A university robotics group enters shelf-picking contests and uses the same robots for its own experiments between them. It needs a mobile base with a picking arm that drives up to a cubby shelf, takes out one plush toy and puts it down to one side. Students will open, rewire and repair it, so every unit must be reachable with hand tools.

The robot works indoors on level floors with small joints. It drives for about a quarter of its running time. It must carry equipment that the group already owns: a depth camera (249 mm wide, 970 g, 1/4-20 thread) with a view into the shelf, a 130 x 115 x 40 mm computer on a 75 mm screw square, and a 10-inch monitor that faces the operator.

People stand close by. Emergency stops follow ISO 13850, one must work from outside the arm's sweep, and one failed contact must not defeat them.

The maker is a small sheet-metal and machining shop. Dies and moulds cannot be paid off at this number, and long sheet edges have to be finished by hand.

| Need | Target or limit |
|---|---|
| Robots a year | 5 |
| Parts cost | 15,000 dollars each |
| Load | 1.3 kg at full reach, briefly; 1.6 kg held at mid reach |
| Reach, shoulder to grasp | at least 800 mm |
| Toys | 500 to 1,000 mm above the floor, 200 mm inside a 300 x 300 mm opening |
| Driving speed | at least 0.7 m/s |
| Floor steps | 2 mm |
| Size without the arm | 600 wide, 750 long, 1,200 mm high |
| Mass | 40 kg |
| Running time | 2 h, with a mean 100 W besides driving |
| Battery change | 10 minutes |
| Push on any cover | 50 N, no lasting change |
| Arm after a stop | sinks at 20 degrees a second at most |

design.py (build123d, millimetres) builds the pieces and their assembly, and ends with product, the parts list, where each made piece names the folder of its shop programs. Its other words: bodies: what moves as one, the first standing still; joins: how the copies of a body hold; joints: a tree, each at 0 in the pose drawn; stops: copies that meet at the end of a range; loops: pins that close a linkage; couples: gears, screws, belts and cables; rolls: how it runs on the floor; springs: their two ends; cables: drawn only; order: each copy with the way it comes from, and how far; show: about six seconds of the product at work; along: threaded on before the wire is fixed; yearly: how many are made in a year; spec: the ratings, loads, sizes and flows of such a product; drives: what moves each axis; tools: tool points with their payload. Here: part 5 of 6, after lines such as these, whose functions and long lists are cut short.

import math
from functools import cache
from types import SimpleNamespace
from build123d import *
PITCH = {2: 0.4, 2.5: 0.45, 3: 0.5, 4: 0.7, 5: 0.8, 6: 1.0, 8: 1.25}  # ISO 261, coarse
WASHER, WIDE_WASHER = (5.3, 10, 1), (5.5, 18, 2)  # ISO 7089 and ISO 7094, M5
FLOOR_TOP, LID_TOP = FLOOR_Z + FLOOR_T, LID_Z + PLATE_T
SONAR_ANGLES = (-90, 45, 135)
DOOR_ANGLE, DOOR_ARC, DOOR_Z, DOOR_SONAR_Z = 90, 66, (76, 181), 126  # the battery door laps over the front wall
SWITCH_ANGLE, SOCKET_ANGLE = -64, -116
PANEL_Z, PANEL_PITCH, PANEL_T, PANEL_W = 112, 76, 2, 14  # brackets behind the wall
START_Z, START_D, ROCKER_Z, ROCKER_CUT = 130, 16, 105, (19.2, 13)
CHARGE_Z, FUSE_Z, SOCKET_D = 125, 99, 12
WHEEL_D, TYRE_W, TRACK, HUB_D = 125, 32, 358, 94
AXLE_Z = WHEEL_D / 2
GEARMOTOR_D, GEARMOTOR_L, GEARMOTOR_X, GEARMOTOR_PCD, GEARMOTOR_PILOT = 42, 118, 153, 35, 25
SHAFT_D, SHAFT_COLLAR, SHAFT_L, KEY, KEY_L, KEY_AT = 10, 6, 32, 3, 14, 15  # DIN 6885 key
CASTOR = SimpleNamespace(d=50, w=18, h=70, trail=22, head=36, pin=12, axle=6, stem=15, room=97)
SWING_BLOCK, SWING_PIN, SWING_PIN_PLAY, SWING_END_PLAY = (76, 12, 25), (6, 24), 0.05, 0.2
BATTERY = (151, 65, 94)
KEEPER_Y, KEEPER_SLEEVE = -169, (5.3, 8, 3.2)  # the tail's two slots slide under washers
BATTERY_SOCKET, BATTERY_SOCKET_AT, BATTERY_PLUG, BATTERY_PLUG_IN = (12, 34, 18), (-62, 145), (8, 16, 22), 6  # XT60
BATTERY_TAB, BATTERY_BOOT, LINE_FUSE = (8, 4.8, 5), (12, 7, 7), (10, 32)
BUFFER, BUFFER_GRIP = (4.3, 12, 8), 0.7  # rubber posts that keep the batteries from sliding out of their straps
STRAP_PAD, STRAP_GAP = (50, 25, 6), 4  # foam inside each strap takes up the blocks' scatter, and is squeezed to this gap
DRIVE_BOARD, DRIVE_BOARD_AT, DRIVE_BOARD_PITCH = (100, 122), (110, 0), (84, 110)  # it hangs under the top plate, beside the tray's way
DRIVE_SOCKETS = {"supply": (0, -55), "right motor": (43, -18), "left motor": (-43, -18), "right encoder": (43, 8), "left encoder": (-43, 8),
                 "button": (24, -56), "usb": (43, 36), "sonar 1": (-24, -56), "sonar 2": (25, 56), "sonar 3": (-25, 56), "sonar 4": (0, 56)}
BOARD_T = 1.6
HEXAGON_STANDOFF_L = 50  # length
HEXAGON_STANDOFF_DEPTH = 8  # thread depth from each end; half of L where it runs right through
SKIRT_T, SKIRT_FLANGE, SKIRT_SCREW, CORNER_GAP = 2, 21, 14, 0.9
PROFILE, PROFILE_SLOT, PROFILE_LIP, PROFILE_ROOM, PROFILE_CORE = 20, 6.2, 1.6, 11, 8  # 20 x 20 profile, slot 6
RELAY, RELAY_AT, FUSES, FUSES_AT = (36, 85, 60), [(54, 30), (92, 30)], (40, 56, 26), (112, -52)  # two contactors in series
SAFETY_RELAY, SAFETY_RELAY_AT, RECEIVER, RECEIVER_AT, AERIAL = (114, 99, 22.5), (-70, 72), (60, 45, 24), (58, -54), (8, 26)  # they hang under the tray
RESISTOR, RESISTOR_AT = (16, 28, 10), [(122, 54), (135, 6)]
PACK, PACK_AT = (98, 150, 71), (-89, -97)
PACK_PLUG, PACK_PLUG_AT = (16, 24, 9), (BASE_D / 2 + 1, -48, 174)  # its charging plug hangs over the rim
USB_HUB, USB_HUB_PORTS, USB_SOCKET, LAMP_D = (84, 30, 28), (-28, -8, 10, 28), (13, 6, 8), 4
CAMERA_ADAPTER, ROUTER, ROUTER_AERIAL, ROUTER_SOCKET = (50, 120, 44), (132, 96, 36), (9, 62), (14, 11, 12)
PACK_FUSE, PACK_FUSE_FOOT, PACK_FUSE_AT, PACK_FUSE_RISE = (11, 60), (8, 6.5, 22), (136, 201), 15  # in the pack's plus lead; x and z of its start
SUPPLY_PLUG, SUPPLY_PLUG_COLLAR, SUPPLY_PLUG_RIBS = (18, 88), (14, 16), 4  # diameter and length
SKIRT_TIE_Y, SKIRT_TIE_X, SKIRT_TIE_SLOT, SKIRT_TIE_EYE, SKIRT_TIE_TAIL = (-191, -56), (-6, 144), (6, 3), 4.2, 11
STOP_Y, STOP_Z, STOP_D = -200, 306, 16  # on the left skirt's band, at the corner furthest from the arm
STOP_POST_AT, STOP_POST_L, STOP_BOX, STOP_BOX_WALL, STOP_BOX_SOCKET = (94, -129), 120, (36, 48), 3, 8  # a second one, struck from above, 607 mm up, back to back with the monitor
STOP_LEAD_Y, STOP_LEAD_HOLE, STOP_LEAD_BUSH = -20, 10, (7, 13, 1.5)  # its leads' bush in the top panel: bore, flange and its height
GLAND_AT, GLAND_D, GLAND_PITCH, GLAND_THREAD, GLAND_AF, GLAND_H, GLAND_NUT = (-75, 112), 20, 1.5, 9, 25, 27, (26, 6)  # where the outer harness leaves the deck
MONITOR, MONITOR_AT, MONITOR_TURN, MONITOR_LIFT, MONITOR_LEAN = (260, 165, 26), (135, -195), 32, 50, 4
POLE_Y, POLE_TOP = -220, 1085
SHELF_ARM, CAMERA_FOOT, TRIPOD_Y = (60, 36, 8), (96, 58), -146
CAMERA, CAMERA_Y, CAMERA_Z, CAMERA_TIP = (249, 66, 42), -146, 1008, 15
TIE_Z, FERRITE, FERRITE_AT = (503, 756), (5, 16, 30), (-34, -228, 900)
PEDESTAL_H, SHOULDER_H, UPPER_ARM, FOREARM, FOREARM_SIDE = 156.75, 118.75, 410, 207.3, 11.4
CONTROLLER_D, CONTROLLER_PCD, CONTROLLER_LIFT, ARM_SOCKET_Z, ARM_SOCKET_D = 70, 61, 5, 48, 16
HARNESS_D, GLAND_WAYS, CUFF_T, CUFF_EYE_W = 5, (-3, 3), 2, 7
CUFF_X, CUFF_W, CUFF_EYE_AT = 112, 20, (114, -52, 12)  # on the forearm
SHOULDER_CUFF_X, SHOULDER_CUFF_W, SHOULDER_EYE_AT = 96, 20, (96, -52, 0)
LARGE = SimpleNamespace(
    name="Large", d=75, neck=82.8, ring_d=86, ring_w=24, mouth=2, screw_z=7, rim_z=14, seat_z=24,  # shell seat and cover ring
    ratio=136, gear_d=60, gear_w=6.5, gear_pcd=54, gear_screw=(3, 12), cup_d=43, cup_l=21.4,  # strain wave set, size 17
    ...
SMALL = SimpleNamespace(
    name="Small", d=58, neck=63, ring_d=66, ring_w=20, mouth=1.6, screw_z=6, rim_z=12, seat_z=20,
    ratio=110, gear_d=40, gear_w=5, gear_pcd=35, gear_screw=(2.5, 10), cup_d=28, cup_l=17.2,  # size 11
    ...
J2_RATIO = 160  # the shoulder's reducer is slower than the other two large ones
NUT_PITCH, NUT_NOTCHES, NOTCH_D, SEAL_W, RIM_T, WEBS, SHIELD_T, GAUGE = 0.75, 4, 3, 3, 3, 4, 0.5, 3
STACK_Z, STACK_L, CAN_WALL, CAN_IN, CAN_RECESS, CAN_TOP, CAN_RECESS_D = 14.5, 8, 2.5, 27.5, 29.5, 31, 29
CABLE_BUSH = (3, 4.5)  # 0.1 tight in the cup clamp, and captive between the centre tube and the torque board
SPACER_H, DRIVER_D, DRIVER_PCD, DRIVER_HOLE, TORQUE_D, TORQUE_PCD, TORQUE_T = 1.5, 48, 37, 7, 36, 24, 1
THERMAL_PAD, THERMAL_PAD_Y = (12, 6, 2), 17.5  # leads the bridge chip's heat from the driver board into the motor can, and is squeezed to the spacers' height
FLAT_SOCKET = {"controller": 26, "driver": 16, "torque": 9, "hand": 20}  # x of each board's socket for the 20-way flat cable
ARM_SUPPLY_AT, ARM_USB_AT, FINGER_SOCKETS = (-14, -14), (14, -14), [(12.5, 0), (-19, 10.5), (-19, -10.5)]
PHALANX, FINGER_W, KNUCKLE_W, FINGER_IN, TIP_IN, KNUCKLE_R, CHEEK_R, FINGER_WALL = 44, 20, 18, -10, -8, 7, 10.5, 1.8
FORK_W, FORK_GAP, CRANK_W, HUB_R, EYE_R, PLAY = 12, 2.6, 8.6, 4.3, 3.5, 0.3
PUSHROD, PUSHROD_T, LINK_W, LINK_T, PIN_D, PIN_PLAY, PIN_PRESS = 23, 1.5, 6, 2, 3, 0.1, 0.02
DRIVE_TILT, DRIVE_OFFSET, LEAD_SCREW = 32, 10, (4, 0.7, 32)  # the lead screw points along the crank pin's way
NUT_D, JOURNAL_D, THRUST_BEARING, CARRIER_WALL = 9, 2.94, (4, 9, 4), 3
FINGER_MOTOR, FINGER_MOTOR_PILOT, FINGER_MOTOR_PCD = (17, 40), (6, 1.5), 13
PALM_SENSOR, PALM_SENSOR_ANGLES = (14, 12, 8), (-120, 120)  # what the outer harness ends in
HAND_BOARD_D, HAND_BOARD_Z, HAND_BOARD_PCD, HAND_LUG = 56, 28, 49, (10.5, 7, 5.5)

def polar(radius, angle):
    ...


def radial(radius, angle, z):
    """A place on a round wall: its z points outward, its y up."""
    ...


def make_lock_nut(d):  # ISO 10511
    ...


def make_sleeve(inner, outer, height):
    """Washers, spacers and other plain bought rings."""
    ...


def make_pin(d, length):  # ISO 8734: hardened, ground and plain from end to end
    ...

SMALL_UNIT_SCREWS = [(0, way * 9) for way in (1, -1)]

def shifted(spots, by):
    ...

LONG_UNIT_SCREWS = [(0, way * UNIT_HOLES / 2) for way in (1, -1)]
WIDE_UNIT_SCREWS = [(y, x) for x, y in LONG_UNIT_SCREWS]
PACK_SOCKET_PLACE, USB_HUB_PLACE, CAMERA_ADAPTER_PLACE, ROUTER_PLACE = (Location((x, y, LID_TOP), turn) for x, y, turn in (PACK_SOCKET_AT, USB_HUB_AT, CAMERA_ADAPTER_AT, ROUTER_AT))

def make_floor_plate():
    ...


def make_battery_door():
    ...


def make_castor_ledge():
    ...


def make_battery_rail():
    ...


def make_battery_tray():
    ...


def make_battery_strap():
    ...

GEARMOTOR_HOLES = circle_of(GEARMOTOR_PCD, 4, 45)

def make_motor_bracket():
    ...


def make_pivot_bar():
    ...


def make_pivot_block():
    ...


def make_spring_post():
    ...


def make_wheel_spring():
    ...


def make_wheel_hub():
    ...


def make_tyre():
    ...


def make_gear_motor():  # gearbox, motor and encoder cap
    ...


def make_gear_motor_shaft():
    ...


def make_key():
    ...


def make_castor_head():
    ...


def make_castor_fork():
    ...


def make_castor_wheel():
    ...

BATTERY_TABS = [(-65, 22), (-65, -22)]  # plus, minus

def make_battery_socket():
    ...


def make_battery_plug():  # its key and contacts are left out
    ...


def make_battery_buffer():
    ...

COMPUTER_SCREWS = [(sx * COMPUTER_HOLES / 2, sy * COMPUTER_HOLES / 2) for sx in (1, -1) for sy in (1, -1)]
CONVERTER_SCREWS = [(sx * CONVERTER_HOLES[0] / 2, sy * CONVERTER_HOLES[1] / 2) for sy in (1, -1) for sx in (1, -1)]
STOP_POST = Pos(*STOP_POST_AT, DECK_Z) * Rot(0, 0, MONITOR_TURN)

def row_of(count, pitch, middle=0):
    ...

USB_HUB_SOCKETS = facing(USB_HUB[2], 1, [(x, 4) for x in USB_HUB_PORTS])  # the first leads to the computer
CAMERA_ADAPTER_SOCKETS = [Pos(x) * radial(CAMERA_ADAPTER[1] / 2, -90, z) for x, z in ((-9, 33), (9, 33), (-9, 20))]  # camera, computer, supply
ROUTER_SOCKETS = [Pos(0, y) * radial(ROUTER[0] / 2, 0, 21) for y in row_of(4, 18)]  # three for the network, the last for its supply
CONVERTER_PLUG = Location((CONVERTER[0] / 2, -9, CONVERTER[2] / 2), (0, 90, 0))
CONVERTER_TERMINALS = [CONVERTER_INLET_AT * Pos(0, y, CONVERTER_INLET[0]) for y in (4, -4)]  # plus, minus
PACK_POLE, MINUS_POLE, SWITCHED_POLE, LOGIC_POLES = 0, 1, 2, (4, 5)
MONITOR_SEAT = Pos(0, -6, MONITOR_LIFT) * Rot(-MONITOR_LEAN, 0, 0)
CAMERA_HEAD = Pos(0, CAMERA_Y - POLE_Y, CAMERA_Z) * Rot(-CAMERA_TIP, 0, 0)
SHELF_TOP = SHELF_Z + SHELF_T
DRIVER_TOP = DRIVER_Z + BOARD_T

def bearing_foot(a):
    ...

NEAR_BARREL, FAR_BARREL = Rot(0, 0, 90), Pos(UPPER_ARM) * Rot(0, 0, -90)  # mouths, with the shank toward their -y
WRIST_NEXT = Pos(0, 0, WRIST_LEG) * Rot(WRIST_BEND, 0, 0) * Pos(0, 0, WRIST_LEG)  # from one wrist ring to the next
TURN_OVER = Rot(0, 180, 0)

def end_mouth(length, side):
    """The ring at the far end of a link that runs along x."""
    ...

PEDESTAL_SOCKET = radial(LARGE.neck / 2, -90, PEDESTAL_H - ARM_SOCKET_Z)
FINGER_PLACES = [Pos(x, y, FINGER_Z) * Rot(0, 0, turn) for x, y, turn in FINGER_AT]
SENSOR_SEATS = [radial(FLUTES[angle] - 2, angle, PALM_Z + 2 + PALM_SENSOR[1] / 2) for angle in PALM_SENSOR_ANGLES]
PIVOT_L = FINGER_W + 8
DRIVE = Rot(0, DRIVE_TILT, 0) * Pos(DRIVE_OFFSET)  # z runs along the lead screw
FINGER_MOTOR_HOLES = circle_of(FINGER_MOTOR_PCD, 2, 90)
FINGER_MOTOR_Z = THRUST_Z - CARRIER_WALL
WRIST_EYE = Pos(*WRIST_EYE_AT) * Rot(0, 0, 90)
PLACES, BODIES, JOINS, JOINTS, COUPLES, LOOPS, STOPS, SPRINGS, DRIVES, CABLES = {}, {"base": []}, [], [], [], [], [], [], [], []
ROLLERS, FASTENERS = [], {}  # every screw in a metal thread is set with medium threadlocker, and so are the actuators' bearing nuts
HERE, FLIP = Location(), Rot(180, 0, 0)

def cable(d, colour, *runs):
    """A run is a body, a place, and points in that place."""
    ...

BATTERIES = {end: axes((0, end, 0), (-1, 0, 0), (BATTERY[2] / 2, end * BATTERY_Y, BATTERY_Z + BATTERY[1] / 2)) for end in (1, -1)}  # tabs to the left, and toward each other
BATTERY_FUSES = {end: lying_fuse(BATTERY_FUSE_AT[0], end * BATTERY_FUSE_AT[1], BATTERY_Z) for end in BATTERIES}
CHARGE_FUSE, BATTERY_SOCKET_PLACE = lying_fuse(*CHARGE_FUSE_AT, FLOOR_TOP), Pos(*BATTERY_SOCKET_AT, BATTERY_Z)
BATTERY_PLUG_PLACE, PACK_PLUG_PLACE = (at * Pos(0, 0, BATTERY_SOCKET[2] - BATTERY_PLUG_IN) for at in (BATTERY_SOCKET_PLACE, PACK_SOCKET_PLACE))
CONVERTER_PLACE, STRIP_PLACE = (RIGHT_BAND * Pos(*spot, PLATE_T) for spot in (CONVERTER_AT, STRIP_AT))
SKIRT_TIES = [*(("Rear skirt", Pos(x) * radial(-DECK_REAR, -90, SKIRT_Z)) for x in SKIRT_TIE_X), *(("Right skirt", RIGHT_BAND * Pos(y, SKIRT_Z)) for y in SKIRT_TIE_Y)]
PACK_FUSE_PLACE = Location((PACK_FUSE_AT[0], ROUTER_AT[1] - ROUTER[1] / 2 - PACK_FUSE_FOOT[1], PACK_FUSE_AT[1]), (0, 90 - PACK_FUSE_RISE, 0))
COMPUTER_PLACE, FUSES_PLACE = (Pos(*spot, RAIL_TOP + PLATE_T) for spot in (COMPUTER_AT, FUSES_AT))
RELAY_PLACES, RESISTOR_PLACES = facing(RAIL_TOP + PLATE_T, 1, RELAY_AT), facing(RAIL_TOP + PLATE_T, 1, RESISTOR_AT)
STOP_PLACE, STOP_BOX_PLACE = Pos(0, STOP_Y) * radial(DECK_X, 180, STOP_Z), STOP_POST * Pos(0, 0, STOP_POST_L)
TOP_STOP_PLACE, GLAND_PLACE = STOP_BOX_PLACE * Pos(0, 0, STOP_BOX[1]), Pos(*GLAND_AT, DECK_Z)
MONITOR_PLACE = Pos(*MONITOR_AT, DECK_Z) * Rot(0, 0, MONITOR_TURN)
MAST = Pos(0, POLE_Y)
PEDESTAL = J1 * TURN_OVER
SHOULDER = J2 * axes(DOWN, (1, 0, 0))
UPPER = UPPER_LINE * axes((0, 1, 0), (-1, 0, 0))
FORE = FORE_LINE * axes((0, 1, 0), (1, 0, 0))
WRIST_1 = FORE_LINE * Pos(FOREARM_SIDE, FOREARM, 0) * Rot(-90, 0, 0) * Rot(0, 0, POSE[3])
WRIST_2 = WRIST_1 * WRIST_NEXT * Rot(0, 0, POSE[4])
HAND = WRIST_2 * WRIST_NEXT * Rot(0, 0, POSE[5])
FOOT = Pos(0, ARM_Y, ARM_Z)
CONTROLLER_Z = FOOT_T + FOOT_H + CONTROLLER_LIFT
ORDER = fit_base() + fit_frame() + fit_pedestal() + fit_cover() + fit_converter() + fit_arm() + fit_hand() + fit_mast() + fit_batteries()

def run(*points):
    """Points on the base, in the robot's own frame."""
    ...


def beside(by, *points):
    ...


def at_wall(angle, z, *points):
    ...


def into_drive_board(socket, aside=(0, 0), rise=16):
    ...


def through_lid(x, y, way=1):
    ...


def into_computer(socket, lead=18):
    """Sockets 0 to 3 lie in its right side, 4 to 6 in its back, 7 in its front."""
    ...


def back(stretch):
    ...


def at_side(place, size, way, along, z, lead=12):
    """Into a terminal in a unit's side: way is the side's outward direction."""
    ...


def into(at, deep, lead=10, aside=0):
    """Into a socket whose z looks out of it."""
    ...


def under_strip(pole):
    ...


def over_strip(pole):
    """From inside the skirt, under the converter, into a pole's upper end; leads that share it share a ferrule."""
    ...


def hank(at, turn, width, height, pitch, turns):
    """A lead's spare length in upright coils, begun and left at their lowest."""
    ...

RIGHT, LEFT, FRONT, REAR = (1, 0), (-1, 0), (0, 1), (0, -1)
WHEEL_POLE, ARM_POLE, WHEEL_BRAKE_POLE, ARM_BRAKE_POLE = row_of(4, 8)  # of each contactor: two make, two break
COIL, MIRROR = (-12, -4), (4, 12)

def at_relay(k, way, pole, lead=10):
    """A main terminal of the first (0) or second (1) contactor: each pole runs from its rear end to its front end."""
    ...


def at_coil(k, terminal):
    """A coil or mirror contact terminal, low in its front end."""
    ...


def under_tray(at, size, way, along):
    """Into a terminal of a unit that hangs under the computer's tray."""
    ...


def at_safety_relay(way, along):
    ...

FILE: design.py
def wire_base():
    def boot(end, pole):
        """Out of a battery's plus (0) or minus (1) boot, along the battery."""
        x, y = BATTERY_TABS[pole]
        return "base", BATTERIES[end], *[(x + reach, y, BATTERY[2] + 3.5) for reach in (BATTERY_TAB[0] / 2, BATTERY_BOOT[0] / 2 + 6)]

    def into_fuse(at, end):
        """A lying fuse holder's front (0) or rear (1) end."""
        return "base", at, *[(0, 0, end * LINE_FUSE[1] + (2 * end - 1) * z) for z in (6, 0)]

    def at_plug(pole):
        return "base", BATTERY_PLUG_PLACE, *[(0, 8 * pole - 4, BATTERY_PLUG[2] + z) for z in (0, 8)]

    def at_socket(x, z):
        return at_side(BATTERY_SOCKET_PLACE, BATTERY_SOCKET, REAR, x, z, 8)
    # On the tray, 2.5 mm2: each battery through its own fuse to the socket
    cable(3, "red", boot(1, 0), run((-56, 38, 110), (-63, 26, 112), (-66, 14, 104)), into_fuse(BATTERY_FUSES[1], 1))
    cable(3, "red", boot(-1, 0), run((-58, -36, 140), (-66, -22, 122), (-66, -13, 104)), into_fuse(BATTERY_FUSES[-1], 0))
    cable(3, "red", back(into_fuse(BATTERY_FUSES[1], 0)), run((-68, 80, 104), (-66, 104, 100)), at_socket(-3, 6))
    cable(3, "red", back(into_fuse(BATTERY_FUSES[-1], 1)), run((-68, -72, 105), (-70, -60, 116), (-71, 0, 116), (-70, 90, 112)), at_socket(-3, 13))
    cable(3, "black", boot(1, 1), run((-57, 48, 142), (-60, 90, 122)), at_socket(3, 13))
    cable(3, "black", boot(-1, 1), run((-55, -40, 110), (-56, -30, 121), (-58, 0, 124), (-59, 70, 114), (-58, 104, 102)), at_socket(3, 6))
    # From the plug, 4 mm2: panel fuse, both contactors, drive board
    cable(4, "red", at_plug(0), run((-74, 134, 148), (-92, 100, 140), (-100, 0, 124), (-104, -110, 108)), at_wall(SOCKET_ANGLE, FUSE_Z, (-24, 0, -34), (-5, 0, -24)))
    cable(4, "black", at_plug(1), run((-72, 146, 158), (-66, 116, 171), (0, 30, 171), (70, -40, 171), (100, -58, 172)), into_drive_board("supply", (3.6, 0), 26))
    cable(4, "red", at_wall(SOCKET_ANGLE, FUSE_Z, (5, 0, -24), (17, 8, -26)), run((-57, -165, 134), (-44, -166, 168), (20, -146, 169)), through_lid(-6, -6),
          run((50, -116, 300), (42, -90, 358), (42, -44, 378)), at_relay(0, REAR, WHEEL_POLE))
    cable(4, "red", back(at_relay(1, REAR, WHEEL_POLE)), run((78, -48, 378), (72, -92, 356), (64, -118, 300)), through_lid(2, -8, -1), run((74, -118, 164), (98, -76, 172)),
          into_drive_board("supply", (-3.6, 0), 26))
    cable(2, "red", at_wall(SOCKET_ANGLE, CHARGE_Z, (-3, 4, -15), (-20, 4, -20)), run((-120, -140, 90), (-122, -143, 42)), into_fuse(CHARGE_FUSE, 1))
    cable(2, "red", back(into_fuse(CHARGE_FUSE, 0)), run((-118, -84, 44), (-108, -112, 92)), at_wall(SOCKET_ANGLE, FUSE_Z, (-20, -5, -28), (-4, -3, -20)))
    cable(2, "black", at_wall(SOCKET_ANGLE, CHARGE_Z, (-5, 0, -15), (-20, 0, -28)), run((-104, -100, 136), (-96, 104, 150), (-76, 142, 152)), back(at_plug(1)))
    # The main switch lies in the 24 V control rail, between the fuse block and the terminal strip
    cable(2, "orange", back(at_side(FUSES_PLACE, FUSES, REAR, -8, 16)), run((94, -102, 344), (74, -116, 290)), through_lid(9, -3, -1), run((78, -130, 160)),
          at_wall(SWITCH_ANGLE, ROCKER_Z, (24, 30, -44), (26, 6, -20), (9.5, 0, -13)))
    cable(2, "orange", at_wall(SWITCH_ANGLE, ROCKER_Z, (-9.5, 0, -13), (-22, 6, -18), (-17, 40, -36)), through_lid(7, -8), run((84, -120, 210), (106, -120, 206), (124, -136, 195)),
          hank((155, -127, 203), 34, 56, 22, -2.2, 1), run((184, -112, 200), (204, -66, 203), (222, -14, 204), (236, 30, 214)), under_strip(SWITCHED_POLE))
    cable(3.5, "grey", at_wall(SWITCH_ANGLE, START_Z, (7, 0, -22), (20, 4, -32)), run((122, -110, 150), (132, -72, 156)), into_drive_board("button"))
    cable(2.4, "grey", at_wall(SWITCH_ANGLE, START_Z, (-7, 0, -22), (-14, 8, -28), (-14, 26, -44)), through_lid(-9, 0), run((30, -100, 290), (-4, -20, 322)),
          at_safety_relay(REAR, 50))  # twin lead: the start button's second contact resets the safety relay
    cap, low = GEARMOTOR_X - GEARMOTOR_L, AXLE_Z - 4  # the motors' leads leave beside the swing axes, and pass under the tray's way
    for side, way in (("right", 1), ("left", -1)):
        for d, colour, k in ((2.4, "red", 0), (2.4, "black", 1), (3, "grey", 2)):
            x, y = shifted([DRIVE_SOCKETS[f"{side} {'encoder' if k == 2 else 'motor'}"]], DRIVE_BOARD_AT)[0]
            out = [(way * cap, 4 * k - 6, low + 4 * k), (way * 22, 4 * k - 12, low + 4 * k), (way * 24, -30, low + 4 * k)]
            rise = [(60, -44 - 4 * way, low + 4 * k), (96 + 12 * way + 4 * k, -62, 80), (98 + 12 * way + 4 * k, -72, 124)]
            over = [(110 + 20 * way + 4 * k, -66, 156), (x - 6 * way, -40, 166 + 3 * k)]
            plug = into_drive_board(f"{side} encoder", rise=20) if k == 2 else into_drive_board(f"{side} motor", (0, way * (2.5 - 5 * k)), 22)
            cable(d, colour, (f"{side} swing axle", HERE, *out[:2]), run(out[2], *rise, *over), plug)
    to_board = [[(10, -172, 174), (64, -92, 168), (84, -70, 158)], [(132, 96, 162)], [(-110, 116, 172), (-20, 84, 177), (70, 72, 174)], [(0, 168, 178), (-30, 140, 178), (0, 112, 178), (96, 84, 170)]]
    for n, ((angle, z), way) in enumerate(zip([*((angle, PANEL_Z) for angle in SONAR_ANGLES), (DOOR_ANGLE, DOOR_SONAR_Z)], to_board), 1):
        cable(3, "grey", at_wall(angle, z, (-10, 16, -8), (-20, 22, -12), (-20, 40, -20)), run(*way), into_drive_board(f"sonar {n}", rise=20))
    cable(4, "black", back(into_drive_board("usb", rise=22)), run((150, 14, 176), (118, -70, 178), (76, -104, 168)), through_lid(2, 8), run((72, -116, 236), (80, -134, 250)),
          into(USB_HUB_PLACE * USB_HUB_SOCKETS[2], USB_SOCKET[2], 18))


def wire_stop():
    """Two channels run through both stop buttons and the receiver, in series at the safety relay, which works two contactors in series."""
    for k, colour in enumerate(("red", "orange")):  # a twin lead a channel
        x = 3 - 6 * k
        cable(2.4, colour, ("base", STOP_PLACE, (x, 0, -34), (x, 0, -46)), run((-174 + x, -150, 305), (-172 + x, -40, 305), (-140, -10 - x, 308)), at_safety_relay(REAR, -46 + 8 * k))
        x = 1.4 - 2.8 * k
        cable(2.4, colour, ("base", TOP_STOP_PLACE, (2 * x, 0, -34), (2 * x, -5, -39), (x, -19, -41)), ("base", STOP_POST, *[(x, STOP_LEAD_Y, z) for z in (STOP_POST_L - 14, 10, 0, -12)]),
              run((110 + x, -120, 340), (104 + x, -84, 328), (100 + x, -24 + x, 329), (20, -6 + x, 329), (-30, -2 + x, 329)), at_safety_relay(REAR, 14 + 8 * k))
        cable(2.4, colour, back(under_tray(RECEIVER_AT, RECEIVER, LEFT, 8 * k)), run((-20, -30 + 4 * k, 324), (-70, -8 + 4 * k, 326)), at_safety_relay(REAR, -18 + 8 * k))
    for k, (colour, pole) in enumerate((("orange", SWITCHED_POLE), ("black", MINUS_POLE))):  # switched 24 V for the safety relay, and on to the receiver
        cable(1.6, colour, back(over_strip(pole)), run((200, 44 - 6 * k, 280), (170, 40 - 6 * k, 310), (60, 40 - 6 * k, 324)), at_safety_relay(RIGHT, -34 - 6 * k))
        cable(1.6, colour, back(at_safety_relay(RIGHT, -34 - 6 * k)), run((24, 20 - 6 * k, 334)), under_tray(RECEIVER_AT, RECEIVER, FRONT, -16 - 6 * k))

    def round_tray(x):
        """Up between the tray and the arm adapter."""
        return run((x - 8, 90, 330), (x, 94, 344))
    for k, (x, _) in enumerate(RELAY_AT):
        cable(1.6, "orange", back(at_safety_relay(RIGHT, 6 - 6 * k)), round_tray(x - 16), at_coil(k, COIL[0]))
        cable(1.6, "black", back(at_coil(k, COIL[1])), run((x + 8, 92, 362 + 3 * k), (178, 92, 352 + 3 * k), (204, 44, 286)), over_strip(MINUS_POLE))
        cable(1.6, "blue", back(at_safety_relay(RIGHT, 18 - 6 * k)), round_tray(x + 16 * k), at_coil(k, MIRROR[k]))  # feedback loop: a welded contactor bars the next start
    cable(1.6, "blue", back(at_coil(0, MIRROR[1])), run((81, 86, 352)), at_coil(1, MIRROR[0]))
    cable(2.4, "grey", back(at_safety_relay(RIGHT, 26)), run((6, 96, 346), (-8, 84, 362)), into_computer(7))  # twin lead: the signal contact
    for k, pole in enumerate(row_of(4, 8)):  # the making poles lie in series, the breaking ones side by side
        for way in (FRONT,) if pole in (WHEEL_POLE, ARM_POLE) else (FRONT, REAR):
            reach = RELAY_AT[0][1] + way[1] * (RELAY[1] / 2 + 18)
            cable(4 if pole == WHEEL_POLE else 2.4, "red", back(at_relay(0, way, pole)), run((73 + pole, reach, 392 - 6 * k)), at_relay(1, way, pole))
    for load, brake, at in zip((WHEEL_POLE, ARM_POLE), (WHEEL_BRAKE_POLE, ARM_BRAKE_POLE), RESISTOR_PLACES[::-1]):
        cable(2.4, "red", back(at_relay(1, REAR, load)), run((RELAY_AT[1][0] + (load + brake) / 2, -28, 390)), at_relay(1, REAR, brake))
        cable(2.4, "orange", back(at_relay(1, FRONT, brake)), run((at.position.X - 6, 84, 370)), at_side(at, RESISTOR, FRONT, 0, 6))
    cable(2, "black", back(at_side(RESISTOR_PLACES[0], RESISTOR, REAR, 0, 6)), run((132, 22, 362), (180, 20, 356), (204, 26, 286)), over_strip(MINUS_POLE))
    cable(2.4, "black", back(at_side(RESISTOR_PLACES[1], RESISTOR, REAR, 0, 6)), run((139, -40, 349), (132, -92, 346), (70, -122, 280)), through_lid(8, 4, -1),
          run((80, -104, 160), (108, -72, 166)), into_drive_board("supply", (3.6, 0), 24))


def wire_deck():
    pack = Pos(*PACK_AT, LID_TOP)
    for k, (colour, pole) in enumerate((("red", PACK_POLE), ("black", MINUS_POLE))):  # pack, plug and socket, spare length, fuse, terminal strip
        cable(3, colour, back(at_side(pack, PACK, RIGHT, -62 + 8 * k, 46, 8)), run((-16 + 4 * k, -168 + 4 * k, 244 + 4 * k)), ("base", PACK_PLUG_PLACE, *[(0, 4 - 8 * k, BATTERY_PLUG[2] + z) for z in (8, 0)]))
        out = back(at_side(PACK_SOCKET_PLACE, BATTERY_SOCKET, RIGHT, 4 - 8 * k, 6, 8)), run(*beside((3 * k, -3 * k, 0), (20, -140, 193), (33, -104, 194), (66, -88, 196), (104, -112, 200)), (124, -126 + 10 * k, 195))
        if k:
            cable(3, colour, *out, run((152, -111, 193), (180, -104, 200), (208, -56, 211), (224, -12, 216), (235, 20, 215)), under_strip(pole))
        else:
            cable(3, colour, *out, hank((150, -118, 210), 30, 66, 32, -3.2, 2), run((178, -106, 197), (168, -76, 196), (132, -70, 195), (122, -60, 197)), into(PACK_FUSE_PLACE * FLIP, 0, 5))
            cable(3, colour, back(into(PACK_FUSE_PLACE * Pos(0, 0, PACK_FUSE[1]), 0, 5)), run((208, -44, 221), (218, -30, 219), (217, -46, 212), (200, -88, 208), (200, -94, 201), (208, -72, 199), (226, -22, 210), (236, 8, 216)), under_strip(pole))
    for colour, k in (("red", -1), ("black", 1)):
        top = PACK_PLUG[1] / 2
        cable(2, colour, back(at_side(pack, PACK, RIGHT, -38 + 3 * k, 20)), run((14, -152 + 2 * k, 214), (30, -189 + 2 * k, 200), (76, -181 + 2 * k, 193), (116, -158 + 2 * k, 208)),
              ("base", radial(*PACK_PLUG_AT), *[(2 * k, top + y, PACK_PLUG[2] / 2 - y / 6) for y in (14, 0)]))
    cable(3, "red", back(over_strip(PACK_POLE)), run((200, 8, 270), (186, -14, 310), (170, -52, 354)), at_side(FUSES_PLACE, FUSES, RIGHT, -16, 16))
    for k, (colour, pole) in enumerate((("white", SWITCHED_POLE), ("black", MINUS_POLE))):
        body, place, *points = back(over_strip(pole))
        cable(3, colour, (body, place, *points[:2]), run((246 - 4 * k, 34 - 12 * k, 251), (247 - 4 * k, -20, 250), (245, -52 + 8 * k, 258 - 2 * k)), into(CONVERTER_PLACE * CONVERTER_TERMINALS[k], 5, 14 - 6 * k))
    cable(3, "red", back(at_side(FUSES_PLACE, FUSES, LEFT, 0, 16)), run((58, -44, 368)), at_relay(0, REAR, ARM_POLE))
    socket = PEDESTAL * PEDESTAL_SOCKET
    cable(2.4, "red", back(at_relay(1, REAR, ARM_POLE)), run((70, -38, 396), (30, -24, 398), (24, 30, 398), (10, 72, 392)), ("base", socket, (-3, 0, 24), (-3, 0, 12)))
    cable(2.4, "black", ("base", socket, (-3, 3, 12), (-5, 4, 24)), run((30, 98, 398), (116, 98, 396), (150, 76, 376), (186, 54, 346), (206, 36, 286)), over_strip(MINUS_POLE))
    # Data: the arm and the drive board share the hub; hub, camera adapter and router each have a lead up to the computer
    cable(4, "black", ("base", socket, (3, -2, 12), (3, -2, 22)), run((12, 92, 372), (18, 94, 326), (26, 50, 280), (34, -70, 256), (36, -128, 268), (54, -152, 260)),
          into(USB_HUB_PLACE * USB_HUB_SOCKETS[1], USB_SOCKET[2], 18))
    cable(4, "grey", back(into(USB_HUB_PLACE * USB_HUB_SOCKETS[0], USB_SOCKET[2], 18)), run((34, -150, 280), (30, -108, 316), (24, -88, 356)), into_computer(0))
    cable(5, "black", back(into(CAMERA_ADAPTER_PLACE * CAMERA_ADAPTER_SOCKETS[1], USB_SOCKET[2], 14)), run((4, -148, 246), (-24, -150, 292), (-84, -140, 346)), into_computer(4))
    cable(5, "black", back(into(ROUTER_PLACE * ROUTER_SOCKETS[1], ROUTER_SOCKET[2], 10)), run((204, -22, 232), (184, -60, 252), (126, -66, 240), (96, 10, 250), (58, 72, 290), (28, 93, 326), (22, 84, 366), (24, 30, 372)),
          into_computer(3))
    # 12 V: from the converter's plug to the strip, and from there to the computer, the monitor, the router and, along the skirt's edge, the camera's adapter
    tail, screen = CONVERTER_PLACE * CONVERTER_PLUG * Pos(0, 0, SUPPLY_PLUG[1]), MONITOR_PLACE * MONITOR_SEAT
    for k, (colour, pole) in enumerate(zip(("red", "black"), LOGIC_POLES)):
        way = 2 * k - 1
        cable(2.4, colour, back(into(tail, 0, 5, 1.3 * way)), run(*beside((0, -1.3 * way, 1.3 * way), (229, 178, 274), (219, 160, 293), (219, 100, 290)), (219, 72 + 8 * k, 240), (229, 68 + 12 * k, 219)), under_strip(pole))
        cable(2.2, colour, back(over_strip(pole)), run(*beside((0, 0, 1.2 * way), (200, 66, 284), (186, 30, 356), (140, -70, 378), (30, -104, 376), (-30, -112, 366))),
              ("base", COMPUTER_PLACE, *beside((0, 0, 1.2 * way), *into_computer(6, 14)[2:])))
        cable(2.6, colour, ("base", screen, *beside((0, 2.6 * k, 0), (MONITOR[0] / 2, 0, 75), (MONITOR[0] / 2 + 12, 0, 66))),
              run(*beside((-1.4 * k, 2.2 * k, 0), (268, -138, 490), (248, -146, 424), (226, -130, 384), (200, -126, 362), (190, -122, 310), (196, -96, 250), (208, -44, 238), (208, 16, 236), (202, 60, 246))), over_strip(pole))
        cable(2, colour, back(over_strip(pole)), run((206, 66 + 4 * k, 238), (204, 44 + 2 * k, 214)), into(ROUTER_PLACE * ROUTER_SOCKETS[3], ROUTER_SOCKET[2], 8, way))
        ties = [("base", at, *[(x, way - SKIRT_TIE_EYE / 2, -SKIRT_T / 2) for x in (-4, 4)]) for _, at in SKIRT_TIES]
        sags = [run(*beside((0, 0, way), *points)) for points in ([(-22, -146, 208), (-28, -200, 214), (-46, -262, 240), (-34, -280, 274)], [(70, -276, 277)], [(186, -272, 273), (222, -244, 276)], [(230, -115, 280)], [(220, -10, 278), (212, 50, 266)])]
        cable(2, "#80776a", back(into(CAMERA_ADAPTER_PLACE * CAMERA_ADAPTER_SOCKETS[2], USB_SOCKET[2], 10, way)), *[part for pair in zip(sags, [*ties, over_strip(pole)]) for part in pair])
    cable(3.5, "red", ("base", screen, (-88, 0, 0), (-88, 0, -12)), run((52, -258, 418), (53, -272, 390), (55, -260, 370), (50, -236, 360), (-30, -160, 362), (-68, -122, 365)), into_computer(5))
    lead_x = -PROFILE / 2 - 3
    down_pole = [(lead_x, POLE_Y - 7, z) for z in (TIE_Z[1] + 30, *TIE_Z[::-1], TIE_Z[0] - 10)]
    rear = "base", MAST * CAMERA_HEAD, *[(-30, -CAMERA[1] / 2 - y, 0) for y in (0, 20)]
    x, y, z = FERRITE_AT
    cable(5, "black", rear, run((x, y, 980), *[(x, y, z + h) for h in (FERRITE[2] + 5, FERRITE[2], 0, -5)], *down_pole, (-36, -252, 426), (-52, -274, 392), (-55, -260, 370), (-58, -244, 354),
                                (-74, -250, 300), (-78, -246, 240), (-58, -236, 214), (-30, -212, 220), (-22, -166, 226)), into(CAMERA_ADAPTER_PLACE * CAMERA_ADAPTER_SOCKETS[0], USB_SOCKET[2], 14))


def wire_arm():
    """Twenty-way flat cables run inside the links, from each actuator to the next. Their ends have the contacts on opposite faces, so that way 1 meets way 1."""
    def mouth(board):
        return FLAT_SOCKET[board] + 5

    def at_driver(body, place):
        return body, place, (mouth("driver") + 5, 0, DRIVER_TOP + 1.2), (mouth("driver"), 0, DRIVER_TOP + 0.3)

    def at_torque(body, place, a):
        top = SPACER_H + TORQUE_T - a.face_z
        return body, place, (mouth("torque"), 0, top + 0.3), (mouth("torque") + 5, 0, top + 1.2)

    def fold(near, far, z):
        """Slack in a link: it is drawn out of the mouth to be plugged."""
        return [(far - 10, 0, z + 7), (far, 0, z + 3.5), (far - 10, 0, z), (near + 10, 0, z), (near, 0, z - 3.5), (near + 10, 0, z - 7)]

    def flat(*runs):
        for colour, side in (("white", -0.3), ("grey", 0.3)):
            cable(0.5, colour, *[(body, place, *[(x + side, y + side, z) for x, y, z in points]) for body, place, *points in runs])
    top, socket = CONTROLLER_Z + BOARD_T, PEDESTAL * PEDESTAL_SOCKET
    for d, colour, x, (bx, by), aside in ((1.8, "red", 3, ARM_SUPPLY_AT, -2), (1.8, "black", 0, ARM_SUPPLY_AT, 2), (2.4, "grey", -3, ARM_USB_AT, 0)):
        cable(d, colour, ("base", socket, (x, 0, -12), (1.4 * x, 0, -19)), ("base", FOOT, (0.9 * bx + aside, by - 1, top + 11), (bx + aside, by, top)))
    flat(("base", FOOT, (mouth("controller"), 0, top + 0.3), (35, 0, top + 6), (24, 0, 56), (-20, 0, 62), (-26, 0, 70), (-20, 0, 78), (20, 0, 82), (26, 0, 90), (20, 0, 98),
          (-24, 0, 104), (-31, 0, 116)), at_driver("base", PEDESTAL))
    flat(at_torque("shoulder", SHOULDER * end_mouth(SHOULDER_H, 0), LARGE),
         ("shoulder", SHOULDER, (84, 23, 3), (79, 12, 6), (78, -18, 8), (73, -24, 14), (68, -16, 20), (64, 6, 24), (50, 10, 31), (32, 18, 34), (12, 28, 34)),
         at_driver("shoulder", SHOULDER * NEAR_BARREL))
    way = [(10, 23, 29), (38, 12, 28), (75, 0, 22)]
    flat(at_torque("upper arm", UPPER * NEAR_BARREL, LARGE), ("upper arm", UPPER, *way, (160, 0, 23), (250, 0, 25), *fold(250, 300, 19.5), *[(UPPER_ARM - x, -y, z) for x, y, z in way[::-1]]),
         back(at_torque("upper arm", UPPER * FAR_BARREL, LARGE)))
    flat(back(at_driver("forearm", FORE * NEAR_BARREL)), ("forearm", FORE, (12, 27, 33.5), (36, 12, 31), (75, 0, 22), *fold(116, 156, 19), (158, 12, 12), (167, 24, FOREARM_SIDE)),
         at_driver("forearm", FORE * end_mouth(FOREARM, FOREARM_SIDE)))
    for body, place in (("wrist 1", WRIST_1), ("wrist 2", WRIST_2)):
        far = place * WRIST_NEXT * TURN_OVER
        flat(at_torque(body, place, SMALL), (body, place, (21, 9, 27), (6, 20, 30), (-12, 18, 33), (-16, 14, 39)), (body, far, (-6, 16, 46), (18, 12, 44), (26, 5, 39)), at_driver(body, far))
    top = HAND_BOARD_Z + BOARD_T
    # The hand's has 115 mm more, folded up the palm's wall: it is plugged with the board held above the palm's rim, and the board is then lowered
    flat(at_torque("hand", HAND, SMALL), ("hand", HAND, (27, 0, 25.5), (30.2, 0, 29), (32.5, 0, 44), (33.5, 0, 70), (32.5, 0, 80), (30, 0, 83.5), (27.5, 0, 80), (28.5, 0, 70),
                                          (29.5, 0, 46), (29, 0, 35), (27.5, 0, top + 1), (mouth("hand"), 0, top + 0.3)))
    for at, (x, y) in zip(FINGER_PLACES, FINGER_SOCKETS):  # two leads to each finger's motor and a ribbon to its encoder, with a loop to plug them by
        end, side = at * DRIVE * Pos(0, 0, FINGER_MOTOR_Z - FINGER_MOTOR[1]), math.copysign(1, x)
        for colour, k in (("red", -1), ("black", 0), ("grey", 1)):
            loop = [(x + 2 * side, 1.7 * y, 46), (x + side, 1.7 * y, 76), (x + 5 * side, 1.5 * y, 83), (x + 8 * side, 1.3 * y, 76), (x + 6 * side, y, 46), (x, y, top + 5), (x, y, top)]
            cable(0.9, colour, ("hand", HAND * end, (-6, -side * k, 0), (-7, -side * k, -2)), ("hand", HAND, *beside((0, k, 0), *loop)))
    # The outer harness: two leads from the computer through the deck's gland, in one loop to the shoulder's cuff (for J1), in another to the forearm's
    # (for J2 and J3), round the wrist to the palm's band, and on to its sensors
    for k, seat_at in enumerate(SENSOR_SEATS):
        def strand(*points):
            return [(x + 3 * k, y + 3 * k, z - 6 * k) for x, y, z in points]

        def through_eye(body, eye, way):
            return body, eye, *[((k - 0.5) * HARNESS_D, 0, way * z) for z in (-CUFF_EYE_W, -CUFF_EYE_W / 2, CUFF_EYE_W / 2, CUFF_EYE_W)]
        over_palm = [(r, (2 * k - 1) * angle, z) for r, angle, z in ((44, 18, 44), (50, 46, 60), (52, 80, 68), (49, 108, 74))]  # radius, angle, z
        cable(HARNESS_D, "black", back(into_computer(1 + k, 14 + 8 * k)), run(*strand((16, -2, 392), (-20, 30, 396), (-56, 76, 376))),
              ("base", GLAND_PLACE, *[(GLAND_WAYS[k], 0, z) for z in (-26, -GLAND_THREAD, GLAND_H, GLAND_H + 16)]),
              run(*strand((-96, 88, 510), (-80, 40, 556))), ("shoulder", HERE, *strand((-16, 22, 568), (42, 52, 556), (44, 98, 534))),
              through_eye("shoulder", SHOULDER * Pos(*SHOULDER_EYE_AT), -1),
              ("shoulder", HERE, *strand((-44, 116, 538), (-116, 140, 544), (-172, 198, 520), (-146, 256, 472), (-64, 276, 450), (2, 312, 438))),
              ("forearm", HERE, *strand((-10, 400, 438), (-28, 466, 472), (-44, 490, 512), (-53, 503, 542))), through_eye("forearm", FORE * Pos(*CUFF_EYE_AT), 1),
              ("forearm", HERE, *strand((4, 492, 504))), ("wrist 1", HERE, *strand((30, 474, 450), (57, 484, 406))), ("wrist 2", HERE, *strand((84, 530, 376))),
              through_eye("hand", HAND * WRIST_EYE, 1), ("hand", HAND, *[(*polar(r, angle), z) for r, angle, z in over_palm]),
              ("hand", HAND * seat_at, *[(0, -PALM_SENSOR[1] / 2 - y, PALM_SENSOR[2] / 2 + y / 6) for y in (14, 0)]))


wire_base()
wire_stop()
wire_deck()
wire_arm()


# ================================================================ pieces
def made(names, material, finish, **more):
    return {name: {"folder": name.lower().replace(" ", "_"), "material": material, "finish": finish, **more} for name in ([names] if isinstance(names, str) else names)}


def bought(name, what, material, finish, grams, *threads, **more):
    return {name: {"bought": what, "material": material, "finish": finish, "grams": grams, **({"threads": list(threads)} if threads else {}), **more}}


def thread(male, d, start, end, pitch=None):
    return {"male": male, "d": d, "pitch": pitch or PITCH[d], "from": list(start), "to": list(end)}


def dowel(name, d, length):
    return bought(name, f"hardened dowel pin {d} m6 x {length}, steel, ISO 8734", "hardened steel", "bright steel", round(0.00617 * d * d * length, 1))


def from_below(spots, d, deep=9):
    return [thread(False, d, (x, y, 0), (x, y, deep)) for x, y in spots]


ALU, SHEET_ALU, STEEL, NYLON = "aluminium 6061-T6", "aluminium 5052-H32", "steel DC01", "PA12"
BLACK, CARBON = "#1f1e1d paint", "#181818 paint"


def reducer_pieces(n, frame, ratio, grams):
    """frame: the reducer's size."""
    reducer = f"strain wave reducer, cup component set {frame}, {ratio} to 1, hollow wave generator"
    return {**bought(f"{n} circular spline", reducer, "cast iron", "grey steel", grams[0]), **bought(f"{n} flexspline", reducer, "alloy steel", "bright steel", grams[1]),
            **bought(f"{n} wave generator", reducer, "bearing steel", "bright steel", grams[2])}


def actuator_pieces(a, motor, bearing):
    """motor and bearing: the grams of their parts."""
    n, (inner, outer, width) = a.name, a.bearing
    frameless = f"frameless torque motor {a.stator_d} x {STACK_L}, bore {a.rotor_bore}, 24 V, {0.25 if a is LARGE else 0.1} N m at 1.7 A, Hall sensors, thermistor"
    crossed = f"crossed roller bearing {inner} x {outer} x {width}"
    return {
        **made(f"{n} housing", ALU, "aluminium", threads=[thread(True, inner, (0, 0, bearing_foot(a) - a.nut_h), (0, 0, bearing_foot(a)), NUT_PITCH)]),
        **made(f"{n} bearing nut", "stainless steel 303", "stainless steel", threads=[thread(False, inner, (0, 0, 0), (0, 0, a.nut_h), NUT_PITCH)]),
        **made(f"{n} output ring", ALU, "aluminium"), **made(f"{n} torque flange", "aluminium 7075-T6", "aluminium"), **made(f"{n} motor can", ALU, "aluminium"),
        **made(f"{n} rotor shaft", "aluminium 7075-T6", "aluminium"), **made(f"{n} cup clamp", "stainless steel 303", "stainless steel"),
        **made(f"{n} grease shield", "rubber NBR", "black rubber"), **made(f"{n} cover ring", NYLON, "#d4d0cb plastic", flexible=True),
        **bought(f"{n} stator", frameless, "laminated silicon steel, copper", "copper", motor[0]), **bought(f"{n} rotor", frameless, "steel ring with neodymium magnets", "nickel", motor[1]),
        **bought(f"{n} bearing inner ring", crossed, "bearing steel", "bright steel", bearing), **bought(f"{n} bearing outer ring", crossed, "bearing steel", "bright steel", bearing),
        **bought(f"{n} cable bush", "nylon tube %g x %g, cut to length" % CABLE_BUSH, "pa6", "white plastic", 0.1),
        **bought(f"{n} grease seal", f"lip seal {a.step_d} x {a.step_d + 2 * SEAL_W} x 2.7", "rubber NBR", "black rubber", 1.5)}


CASTOR_UNIT = f"swivel castor, stem or bolt hole {CASTOR.d} x {CASTOR.w}, M8 x {CASTOR.stem}, 40 kg"
GEAR_MOTOR = "planetary gear motor 42 mm, 12 V, 30 to 1, 120 rpm, 3 N m, encoder, output on two ball bearings for 300 N side load"
FINGER_DRIVE = "gear motor 17 mm, 24 V, 850 rpm, 60 mN m, encoder, with M4 lead screw"
THRUST_UNIT = "thrust ball bearing F4-9M, %g x %g x %g" % THRUST_BEARING
DISPLAY_UNIT, CONVERTER_UNIT = "monitor 10.1 inch, 12 V 6 W, with stand", "DC converter 24 V to 12 V, 8 A, with voltmeter"
USB_HUB_UNIT = "USB hub, 3 ports, fed by its bus"
# Slip ring, lip seals and the reducers' ratios are made to order by their suppliers
ENCODER, SLIP_RING = "absolute magnetic ring encoder on a steel hub, bore 5 H7, 14 bit", "flat slip ring, disc 32 with bore 5 H7 and brush block, 6 tracks of 24 V 2 A"
PIECES = {
    **made(("Floor plate", "Front wall", "Rear wall", "Battery door"), STEEL, BLACK),
    **made(("Motor bracket", "Battery strap", "Sonar bracket", "Switch guard", "Hatch ledge"), STEEL, "zinc steel"),
    **made(("Castor ledge", "Battery tray"), SHEET_ALU, "aluminium"), **made(("Pivot block", "Spring post", "Battery rail"), ALU, "aluminium"),
    **made("Pivot bar", "brass C360", "brass"), **made("Wheel spring", "spring steel", "bright steel"), **dowel("Swing pin", *SWING_PIN),
    **made(("Wall post", "Pillar", "Wall lug", "Wall hanger", "Arm adapter", "Pole foot", "Pedestal foot"), ALU, "aluminium"),
    **made(("Deck post", "Rail", "Pole"), "aluminium 6063-T6", "aluminium"), **made(("Riser", "Stop post"), "aluminium 6063-T6", BLACK), **made("Stop box", NYLON, "#e6c019 paint"),
    **made(("Top plate", "Top panel", "Hatch", "Right skirt", "Left skirt", "Rear skirt", "Front skirt", "Camera shelf", "Converter bracket", "Computer tray"), SHEET_ALU, BLACK),
    **made(("Shoulder", "Shoulder lid", "Upper arm", "Upper arm lid", "Forearm", "Forearm lid", "Pedestal"), ALU, CARBON), **made(("Wrist", "Pole clamp"), NYLON, CARBON),
    **made(("Drive board", "Controller board", "Driver board", "Torque board", "Hand board"), "FR4", "green"),
    **made("Wheel hub", ALU, "#e6e2d6 paint"), **made("Centre tube", "stainless steel 304", "stainless steel"),
    **made("Palm", NYLON, "#b9ae9a paint"), **made("Finger carrier", NYLON, "#8b857a plastic"), **made("Finger base", NYLON, "#d8d1c1 plastic"),
    **made("Fingertip", NYLON, "#6f706d plastic"), **made("Finger crank", NYLON, "#cfc8ba plastic"), **made(("Finger pad", "Palm pad"), "rubber NBR", "black rubber"),

    **made("Finger link", "stainless steel 304", "stainless steel"), **made("Pushrod", "stainless steel 304", "stainless steel"),
    **made("Finger nut", "brass C360", "brass"), **made("Finger spring", "spring steel", "bright steel"),
    **actuator_pieces(LARGE, (84, 32), 40), **reducer_pieces("Large", 17, LARGE.ratio, (75, 30, 45)), **reducer_pieces("J2", 17, J2_RATIO, (75, 30, 45)),
    **actuator_pieces(SMALL, (60, 22), 13), **reducer_pieces("Small", 11, SMALL.ratio, (25, 10, 15)),
    **bought("Lead sleeve", "silicone cable sleeve 3.2 x 4.3", "silicone", "black rubber", 0.02),
    **bought("Tube bush", "sintered bronze bush 6 x 8 x 3", "sintered bronze", "bronze", 0.4),
    **bought("Rotor bearing inner ring", "ball bearing 6700ZZ, 10 x 15 x 4", "bearing steel", "bright steel", 0.9),
    **bought("Rotor bearing outer ring", "ball bearing 6700ZZ, 10 x 15 x 4", "bearing steel", "bright steel", 1),
    **bought("Bearing spacer", "spacer sleeve 10 x 11.6 x 2.5", "mild steel", "bright steel", 0.5),
    **bought("Board spacer", "spacer sleeve 2.2 x 4 x 1.5, nylon", "pa6", "white plastic", 0.02),
    **bought("Thermal pad", "self-adhesive thermal pad %g x %g x %g, soft silicone, insulating, 6 W/mK" % THERMAL_PAD, "silicone", "grey rubber", 0.45),
    **bought("Controller spacer", "spacer sleeve 3.2 x 6 x 5, nylon", "pa6", "white plastic", 0.1),
    **bought("Encoder ring", ENCODER, "steel hub with bonded ferrite", "dark grey plastic", 1.6), **bought("Encoder reader", ENCODER, "epoxy", "black plastic", 0.3),
    **bought("Slip ring stator", SLIP_RING, "pbt", "black plastic", 0.5), **bought("Slip ring rotor", SLIP_RING, "brass", "gold", 3),
    **bought("Strain gauge", "strain gauge, shear pair 3 x 3, 1000 ohm", "polyimide", "orange plastic", 0.02),
    **bought("Arm socket", "round panel socket 16 mm with its keyed plug, 8 pins, 24 V 5 A", "brass", "nickel", 14, thread(True, ARM_SOCKET_D, (0, 0, 0), (0, 0, -12), 1)),
    **bought("Harness cuff", "hook-and-loop strap 20 mm", "fabric", "#3a3634 fabric", 4), **bought("Shoulder cuff", "hook-and-loop strap 20 mm", "fabric", "#3a3634 fabric", 6),
    **bought("Wrist band", "hook-and-loop strap 25 mm", "fabric", "black fabric", 7),
    **{k: v for link in ("Shoulder", "Upper arm", "Forearm")
       for k, v in bought(f"{link} sign", "self-adhesive warning sign 30 x 20, crushing of hands, ISO 7010 W024", "pvc", "#e6c019 plastic", 0.2).items()},
    **bought("Palm sensor", "infrared range sensor 5 V, USB, with a magnetic plug that parts at 5 N", "abs", "black plastic", 3),
    **bought("Ferrite sleeve", "clip-on ferrite sleeve for a 5 mm cable, 16 x 30", "ferrite", "black plastic", 18),
    **bought("Finger motor", FINGER_DRIVE, "steel", "bright steel", 40, *[thread(False, 2, (x, y, 0), (x, y, -4)) for x, y in FINGER_MOTOR_HOLES]),
    **bought("Lead screw", FINGER_DRIVE, "stainless steel", "stainless steel", 3, thread(True, LEAD_SCREW[0], (0, 0, 6), (0, 0, LEAD_SCREW[2]))),
    **bought("Thrust bearing seat washer", THRUST_UNIT, "bearing steel", "bright steel", 0.7), **bought("Thrust bearing shaft washer", THRUST_UNIT, "bearing steel", "bright steel", 0.4),
    **dowel("Crank pin", PIN_D, FORK_W), **dowel("Link pin", PIN_D, FORK_W), **dowel("Knuckle pin", PIN_D, KNUCKLE_W), **dowel("Pivot pin", PIN_D, PIVOT_L),
    **bought("Gear motor", GEAR_MOTOR, "steel", "bright steel", 640, *[thread(False, 4, (x, y, 0), (x, y, -9)) for x, y in GEARMOTOR_HOLES]),
    **bought("Gear motor shaft", GEAR_MOTOR, "steel", "bright steel", 40, thread(False, 4, (0, 0, SHAFT_L), (0, 0, SHAFT_L - 9.5))),
    **bought("Key", f"parallel key DIN 6885 {KEY} x {KEY} x {KEY_L}", "steel C45", "bright steel", 1),
    **bought("Hub washer", "large washer 4.3 x 16 x 1.5", "mild steel", "blackened steel", 2.2),
    **bought("Tyre", f"solid rubber tyre {WHEEL_D} x {TYRE_W}, bore {HUB_D}", "rubber", "black rubber", 190),
    **bought("Castor head", CASTOR_UNIT, "zinc steel", "zinc steel", 34, thread(True, 8, (0, 0, 0), (0, 0, CASTOR.stem))),
    **bought("Castor fork", CASTOR_UNIT, "zinc steel", "zinc steel", 57), **bought("Castor wheel", CASTOR_UNIT, "polyurethane", "black plastic", 32),
    **bought("Keeper sleeve", "spacer sleeve %g x %g x %g" % KEEPER_SLEEVE, "mild steel", "zinc steel", 0.7),
    **bought("Battery socket", "keyed two-pole battery socket XT60 in a foot mount, 60 A", "pa6", "#e0b422 plastic", 9, *from_below(SMALL_UNIT_SCREWS, 3)),
    **bought("Battery plug", "keyed two-pole battery plug XT60, 60 A", "pa6", "#e0b422 plastic", 4),
    **bought("Board standoff", "hexagon standoff M3 x 50, female-female, 5.5 across flats, brass", "brass", "brass", 10.38,
             *[thread(False, 3, (0, 0, end), (0, 0, abs(end - HEXAGON_STANDOFF_DEPTH))) for end in (0, HEXAGON_STANDOFF_L)]),
    **bought("Battery buffer", "rubber bush %g x %g x %g" % BUFFER, "rubber", "black rubber", 1),
    **bought("Battery", "sealed lead battery 12 V 7 Ah", "abs", "black plastic", 2100),
    **bought("Strap pad", "self-adhesive EPDM foam pad %g x %g x %g" % STRAP_PAD, "foam", "black foam", 1.1),
    **bought("Terminal boot", "fully insulated push-on receptacle 4.8 mm, 20 A", "pvc", "blue plastic", 1.2),
    **bought("Battery fuse", "self-adhesive in-line fuse holder with fuse 20 A", "pa6", "black plastic", 6), **bought("Charge fuse", "self-adhesive in-line fuse holder with fuse 4 A", "pa6", "black plastic", 6),
    **bought("Wide washer", "extra large washer ISO 7094 M5, %g x %g x %g" % WIDE_WASHER, "mild steel", "zinc steel", 3.6),
    **bought("Arm battery", "lithium battery pack 24 V 10 Ah, 6 cells in series (25.2 V full), with switch, protection board and thermistor", "abs", "black plastic", 1600),
    **bought("Pack strap", "hook-and-loop strap 25 mm with buckle", "fabric", "black fabric", 10),
    **bought("Charging plug", "two-pole battery plug, 24 V 10 A", "pa6", "#e4d5a8 plastic", 4),
    **bought("Sonar", "ultrasonic range sensor 5 V, 40 kHz", "abs", "#6b6a66 plastic", 14),
    **bought("Start button", "lit push button 16 mm, 2 NO for 24 V 1 A, green LED without a series resistor", "stainless steel", "#cfe6d2 plastic", 16, thread(True, START_D, (0, 0, 0), (0, 0, -12), 1)),
    **bought("Main switch", "rectangular rocker switch 21 x 15, cut-out 19.2 x 13, 24 V DC 10 A", "pa6", "red plastic", 5),
    **bought("Charge socket", "charging inlet with M12 body, for a 5.5 x 2.5 plug, 24 V 5 A", "pa6", "black plastic", 5, thread(True, SOCKET_D, (0, 0, 0), (0, 0, -12), 1)),
    **bought("Fuse holder", "panel fuse holder M12, 32 A, with fuse 25 A", "pa6", "black plastic", 7, thread(True, SOCKET_D, (0, 0, 0), (0, 0, -12), 1)),
    **bought("Stop button", "emergency stop button 16 mm, 30 mm head, twist release, 2 NC", "pa6", "red plastic", 16, thread(True, STOP_D, (0, 0, 0), (0, 0, -12), 1)),
    **{k: v for d in (SOCKET_D, START_D) for k, v in bought(f"Panel nut M{d}", f"panel nut M{d} x 1", "brass", "nickel", 2, thread(False, d, (0, 0, 0), (0, 0, 2.5), 1)).items()},
    **bought("Grommet", "rubber grommet for a 30 mm hole", "rubber", "black rubber", 3), **bought("Stop lead bush", "push-in cable bush for a 10 mm hole, rubber", "rubber", "black rubber", 0.4),
    **bought("Harness gland", "cable gland M20 x 1.5, nylon, with an insert for two 5 mm cables", "pa6", "black plastic", 13, thread(True, GLAND_D, (0, 0, 0), (0, 0, -GLAND_THREAD), GLAND_PITCH)),
    **bought("Gland nut", "gland locknut M20 x 1.5, nylon", "pa6", "black plastic", 2, thread(False, GLAND_D, (0, 0, 0), (0, 0, GLAND_NUT[1]), GLAND_PITCH)),
    **bought("Pack socket", "keyed two-pole battery socket XT60 in a foot mount, red, 60 A", "pa6", "#b8202c plastic", 9, *from_below(SMALL_UNIT_SCREWS, 3)),
    **bought("Pack plug", "keyed two-pole battery plug XT60, red, 60 A", "pa6", "#b8202c plastic", 4),
    **bought("USB hub", USB_HUB_UNIT, "abs", "black plastic", 55, *from_below(WIDE_UNIT_SCREWS, 3)),
    **bought("Hub link lamp", USB_HUB_UNIT, "pc", "#58d070 plastic", 0.1), **bought("Hub port lamp", USB_HUB_UNIT, "pc", "#e8564a plastic", 0.1),
    **bought("Camera adapter", "depth camera's supply and USB 3 adapter, 12 V", "abs", "black plastic", 150, *from_below(LONG_UNIT_SCREWS, 3)),
    **bought("Router", "wireless network router 12 V 4 W", "abs", "black plastic", 190, *from_below(WIDE_UNIT_SCREWS, 3)),
    **bought("Pack fuse", "self-adhesive in-line fuse holder with fuse 10 A", "pa6", "#e6d8c8 plastic", 6),
    **bought("Hammer nut", "hammer nut for profile 20, slot 6, M5, steel", "mild steel", "zinc steel", 1, thread(False, 5, (0, 0, 1.3), (0, 0, -3.1))),
    **bought("Computer", "mini computer 12 V 45 W with fan", "aluminium", "dark grey paint", 750, *from_below(COMPUTER_SCREWS, 4)),
    **bought("Stop relay", "force-guided contactor, 2 NO and 2 NC poles of 32 A DC, mirror contact, coil 24 V 3 W with suppressor", "pbt", "light grey plastic", 240, *from_below(LONG_UNIT_SCREWS, 3)),
    **bought("Safety relay", "emergency stop safety relay 24 V, two monitored channels, feedback loop, manual reset, 2 NO outputs and a signal contact", "pa6", "#e6c019 plastic", 180, *from_below(WIDE_UNIT_SCREWS, 3)),
    **bought("Stop receiver", "radio emergency stop receiver 24 V with its hand-held stop button, 2 safety contacts that open on loss of signal", "abs", "#e6c019 plastic", 90, *from_below(WIDE_UNIT_SCREWS, 3)),
    **bought("Braking resistor", "aluminium-housed resistor 1 ohm 25 W", "aluminium", "gold", 14, *from_below(SMALL_UNIT_SCREWS, 3)),
    **bought("Fuse block", "blade fuse block, 4 ways, 32 V, with fuses 3 A and 5 A", "pbt", "black plastic", 60, *from_below(SMALL_UNIT_SCREWS, 3)),
    **bought("Converter", CONVERTER_UNIT, "aluminium", "#2a2456 paint", 150, *from_below(CONVERTER_SCREWS, 3, 6)), **bought("Converter display", CONVERTER_UNIT, "pc", "#8f9cff plastic", 3),
    **bought("Supply plug", "DC plug 5.5 x 2.5 with in-line filter, 12 V 8 A", "pvc", "#e4dcc6 plastic", 20),
    **bought("Terminal strip", "terminal strip, 6 poles, 10 mm2, 32 A", "pa6", "white plastic", 28, *from_below(WIDE_UNIT_SCREWS, 3, 6)),
    **bought("Monitor", DISPLAY_UNIT, "abs", "#23211f plastic", 420), **bought("Monitor screen", DISPLAY_UNIT, "glass", "#35302a plastic", 150),
    **bought("Monitor stand", DISPLAY_UNIT, "abs", "#23211f plastic", 90),
    **bought("Depth camera", "depth camera 249 x 66 x 67, 12 V 15 W, USB 3", "abs", "#161616 plastic", 970,
             thread(False, 6.35, (0, TRIPOD_Y - POLE_Y, SHELF_TOP), (0, TRIPOD_Y - POLE_Y, SHELF_TOP + 8), 1.27)),
    **bought("Tripod screw", "camera screw 1/4-20 x 8", "steel", "nickel", 4, thread(True, 6.35, (0, 0, 0), (0, 0, -8), 1.27)),
    **bought("Foam block", "packing foam block 70 x 50 x 40", "foam", "#f2ecdc foam", 4),
    **bought("Long cable tie", "cable tie 4.8 x 200, nylon", "pa6", "black plastic", 1.3, flexible=True),
    **bought("Short cable tie", "cable tie 4.8 x 160, nylon", "pa6", "black plastic", 1, flexible=True),
    **bought("Shelf tie", "cable tie 3.6 x 100, nylon", "pa6", "white plastic", 0.5, flexible=True),
    **bought("Skirt tie", "cable tie 3.6 x 100, nylon, cut short", "pa6", "white plastic", 0.3, flexible=True),
    "Thrust collar": {"bought": "ISO4035 M4"},
    "Clinch nut": {"bought": "CLINCH M4"}, "Washer": {"bought": "ISO7089 M5"},
    "Lock nut M4": {"bought": "ISO10511 M4"}, "Lock nut M8": {"bought": "ISO7040 M8"}, "Plug screw": {"bought": "ISO4026 M3x4"},
    **FASTENERS,
    **{f"Button screw {size}": {"bought": f"ISO7380 {size}", "finish": "zinc steel"} for size in ("M3x6", "M4x6", "M4x8", "M5x12")}}  # bright heads on the base's wall and the pole clamp


def copies(name, piece):
    return [at * piece for at in PLACES[name]]


if __name__ == "__main__":
    assembly = Compound(children=[
        *copies("Floor plate", make_floor_plate()),  # Floor plate
        *copies("Pivot block", make_pivot_block()),  # Pivot block
        *copies("Pivot bar", make_pivot_bar()),  # Pivot bar
        *copies("Swing pin", make_pin(*SWING_PIN)),  # Swing pin
        *copies("Wheel spring", make_wheel_spring()),  # Wheel spring
        *copies("Spring post", make_spring_post()),  # Spring post
        *copies("Battery buffer", make_battery_buffer()),  # Battery buffer
        *copies("Motor bracket", make_motor_bracket()),  # Motor bracket
        *copies("Gear motor", make_gear_motor()),  # Gear motor
        *copies("Gear motor shaft", make_gear_motor_shaft()),  # Gear motor shaft
        *copies("Key", make_key()),  # Key
        *copies("Wheel hub", make_wheel_hub()),  # Wheel hub
        *copies("Tyre", make_tyre()),  # Tyre
        *copies("Hub washer", make_sleeve(4.3, 16, 1.5)),  # Hub washer
        *copies("Wide washer", make_sleeve(*WIDE_WASHER)),  # Wide washer
        *copies("Lock nut M8", make_lock_nut(8)),  # Lock nut M8
        *copies("Castor ledge", make_castor_ledge()),  # Castor ledge
        *copies("Castor head", make_castor_head()),  # Castor head
        *copies("Castor fork", make_castor_fork()),  # Castor fork
        *copies("Castor wheel", make_castor_wheel()),  # Castor wheel
        *copies("Battery rail", make_battery_rail()),  # Battery rail
        *copies("Keeper sleeve", make_sleeve(*KEEPER_SLEEVE)),  # Keeper sleeve
        *copies("Battery tray", make_battery_tray()),  # Battery tray
        *copies("Battery socket", make_battery_socket()),  # Battery socket
        *copies("Battery plug", make_battery_plug()),  # Battery plug
        *copies("Battery door", make_battery_door()),  # Battery door
        *copies("Battery strap", make_battery_strap()),  # Battery strap
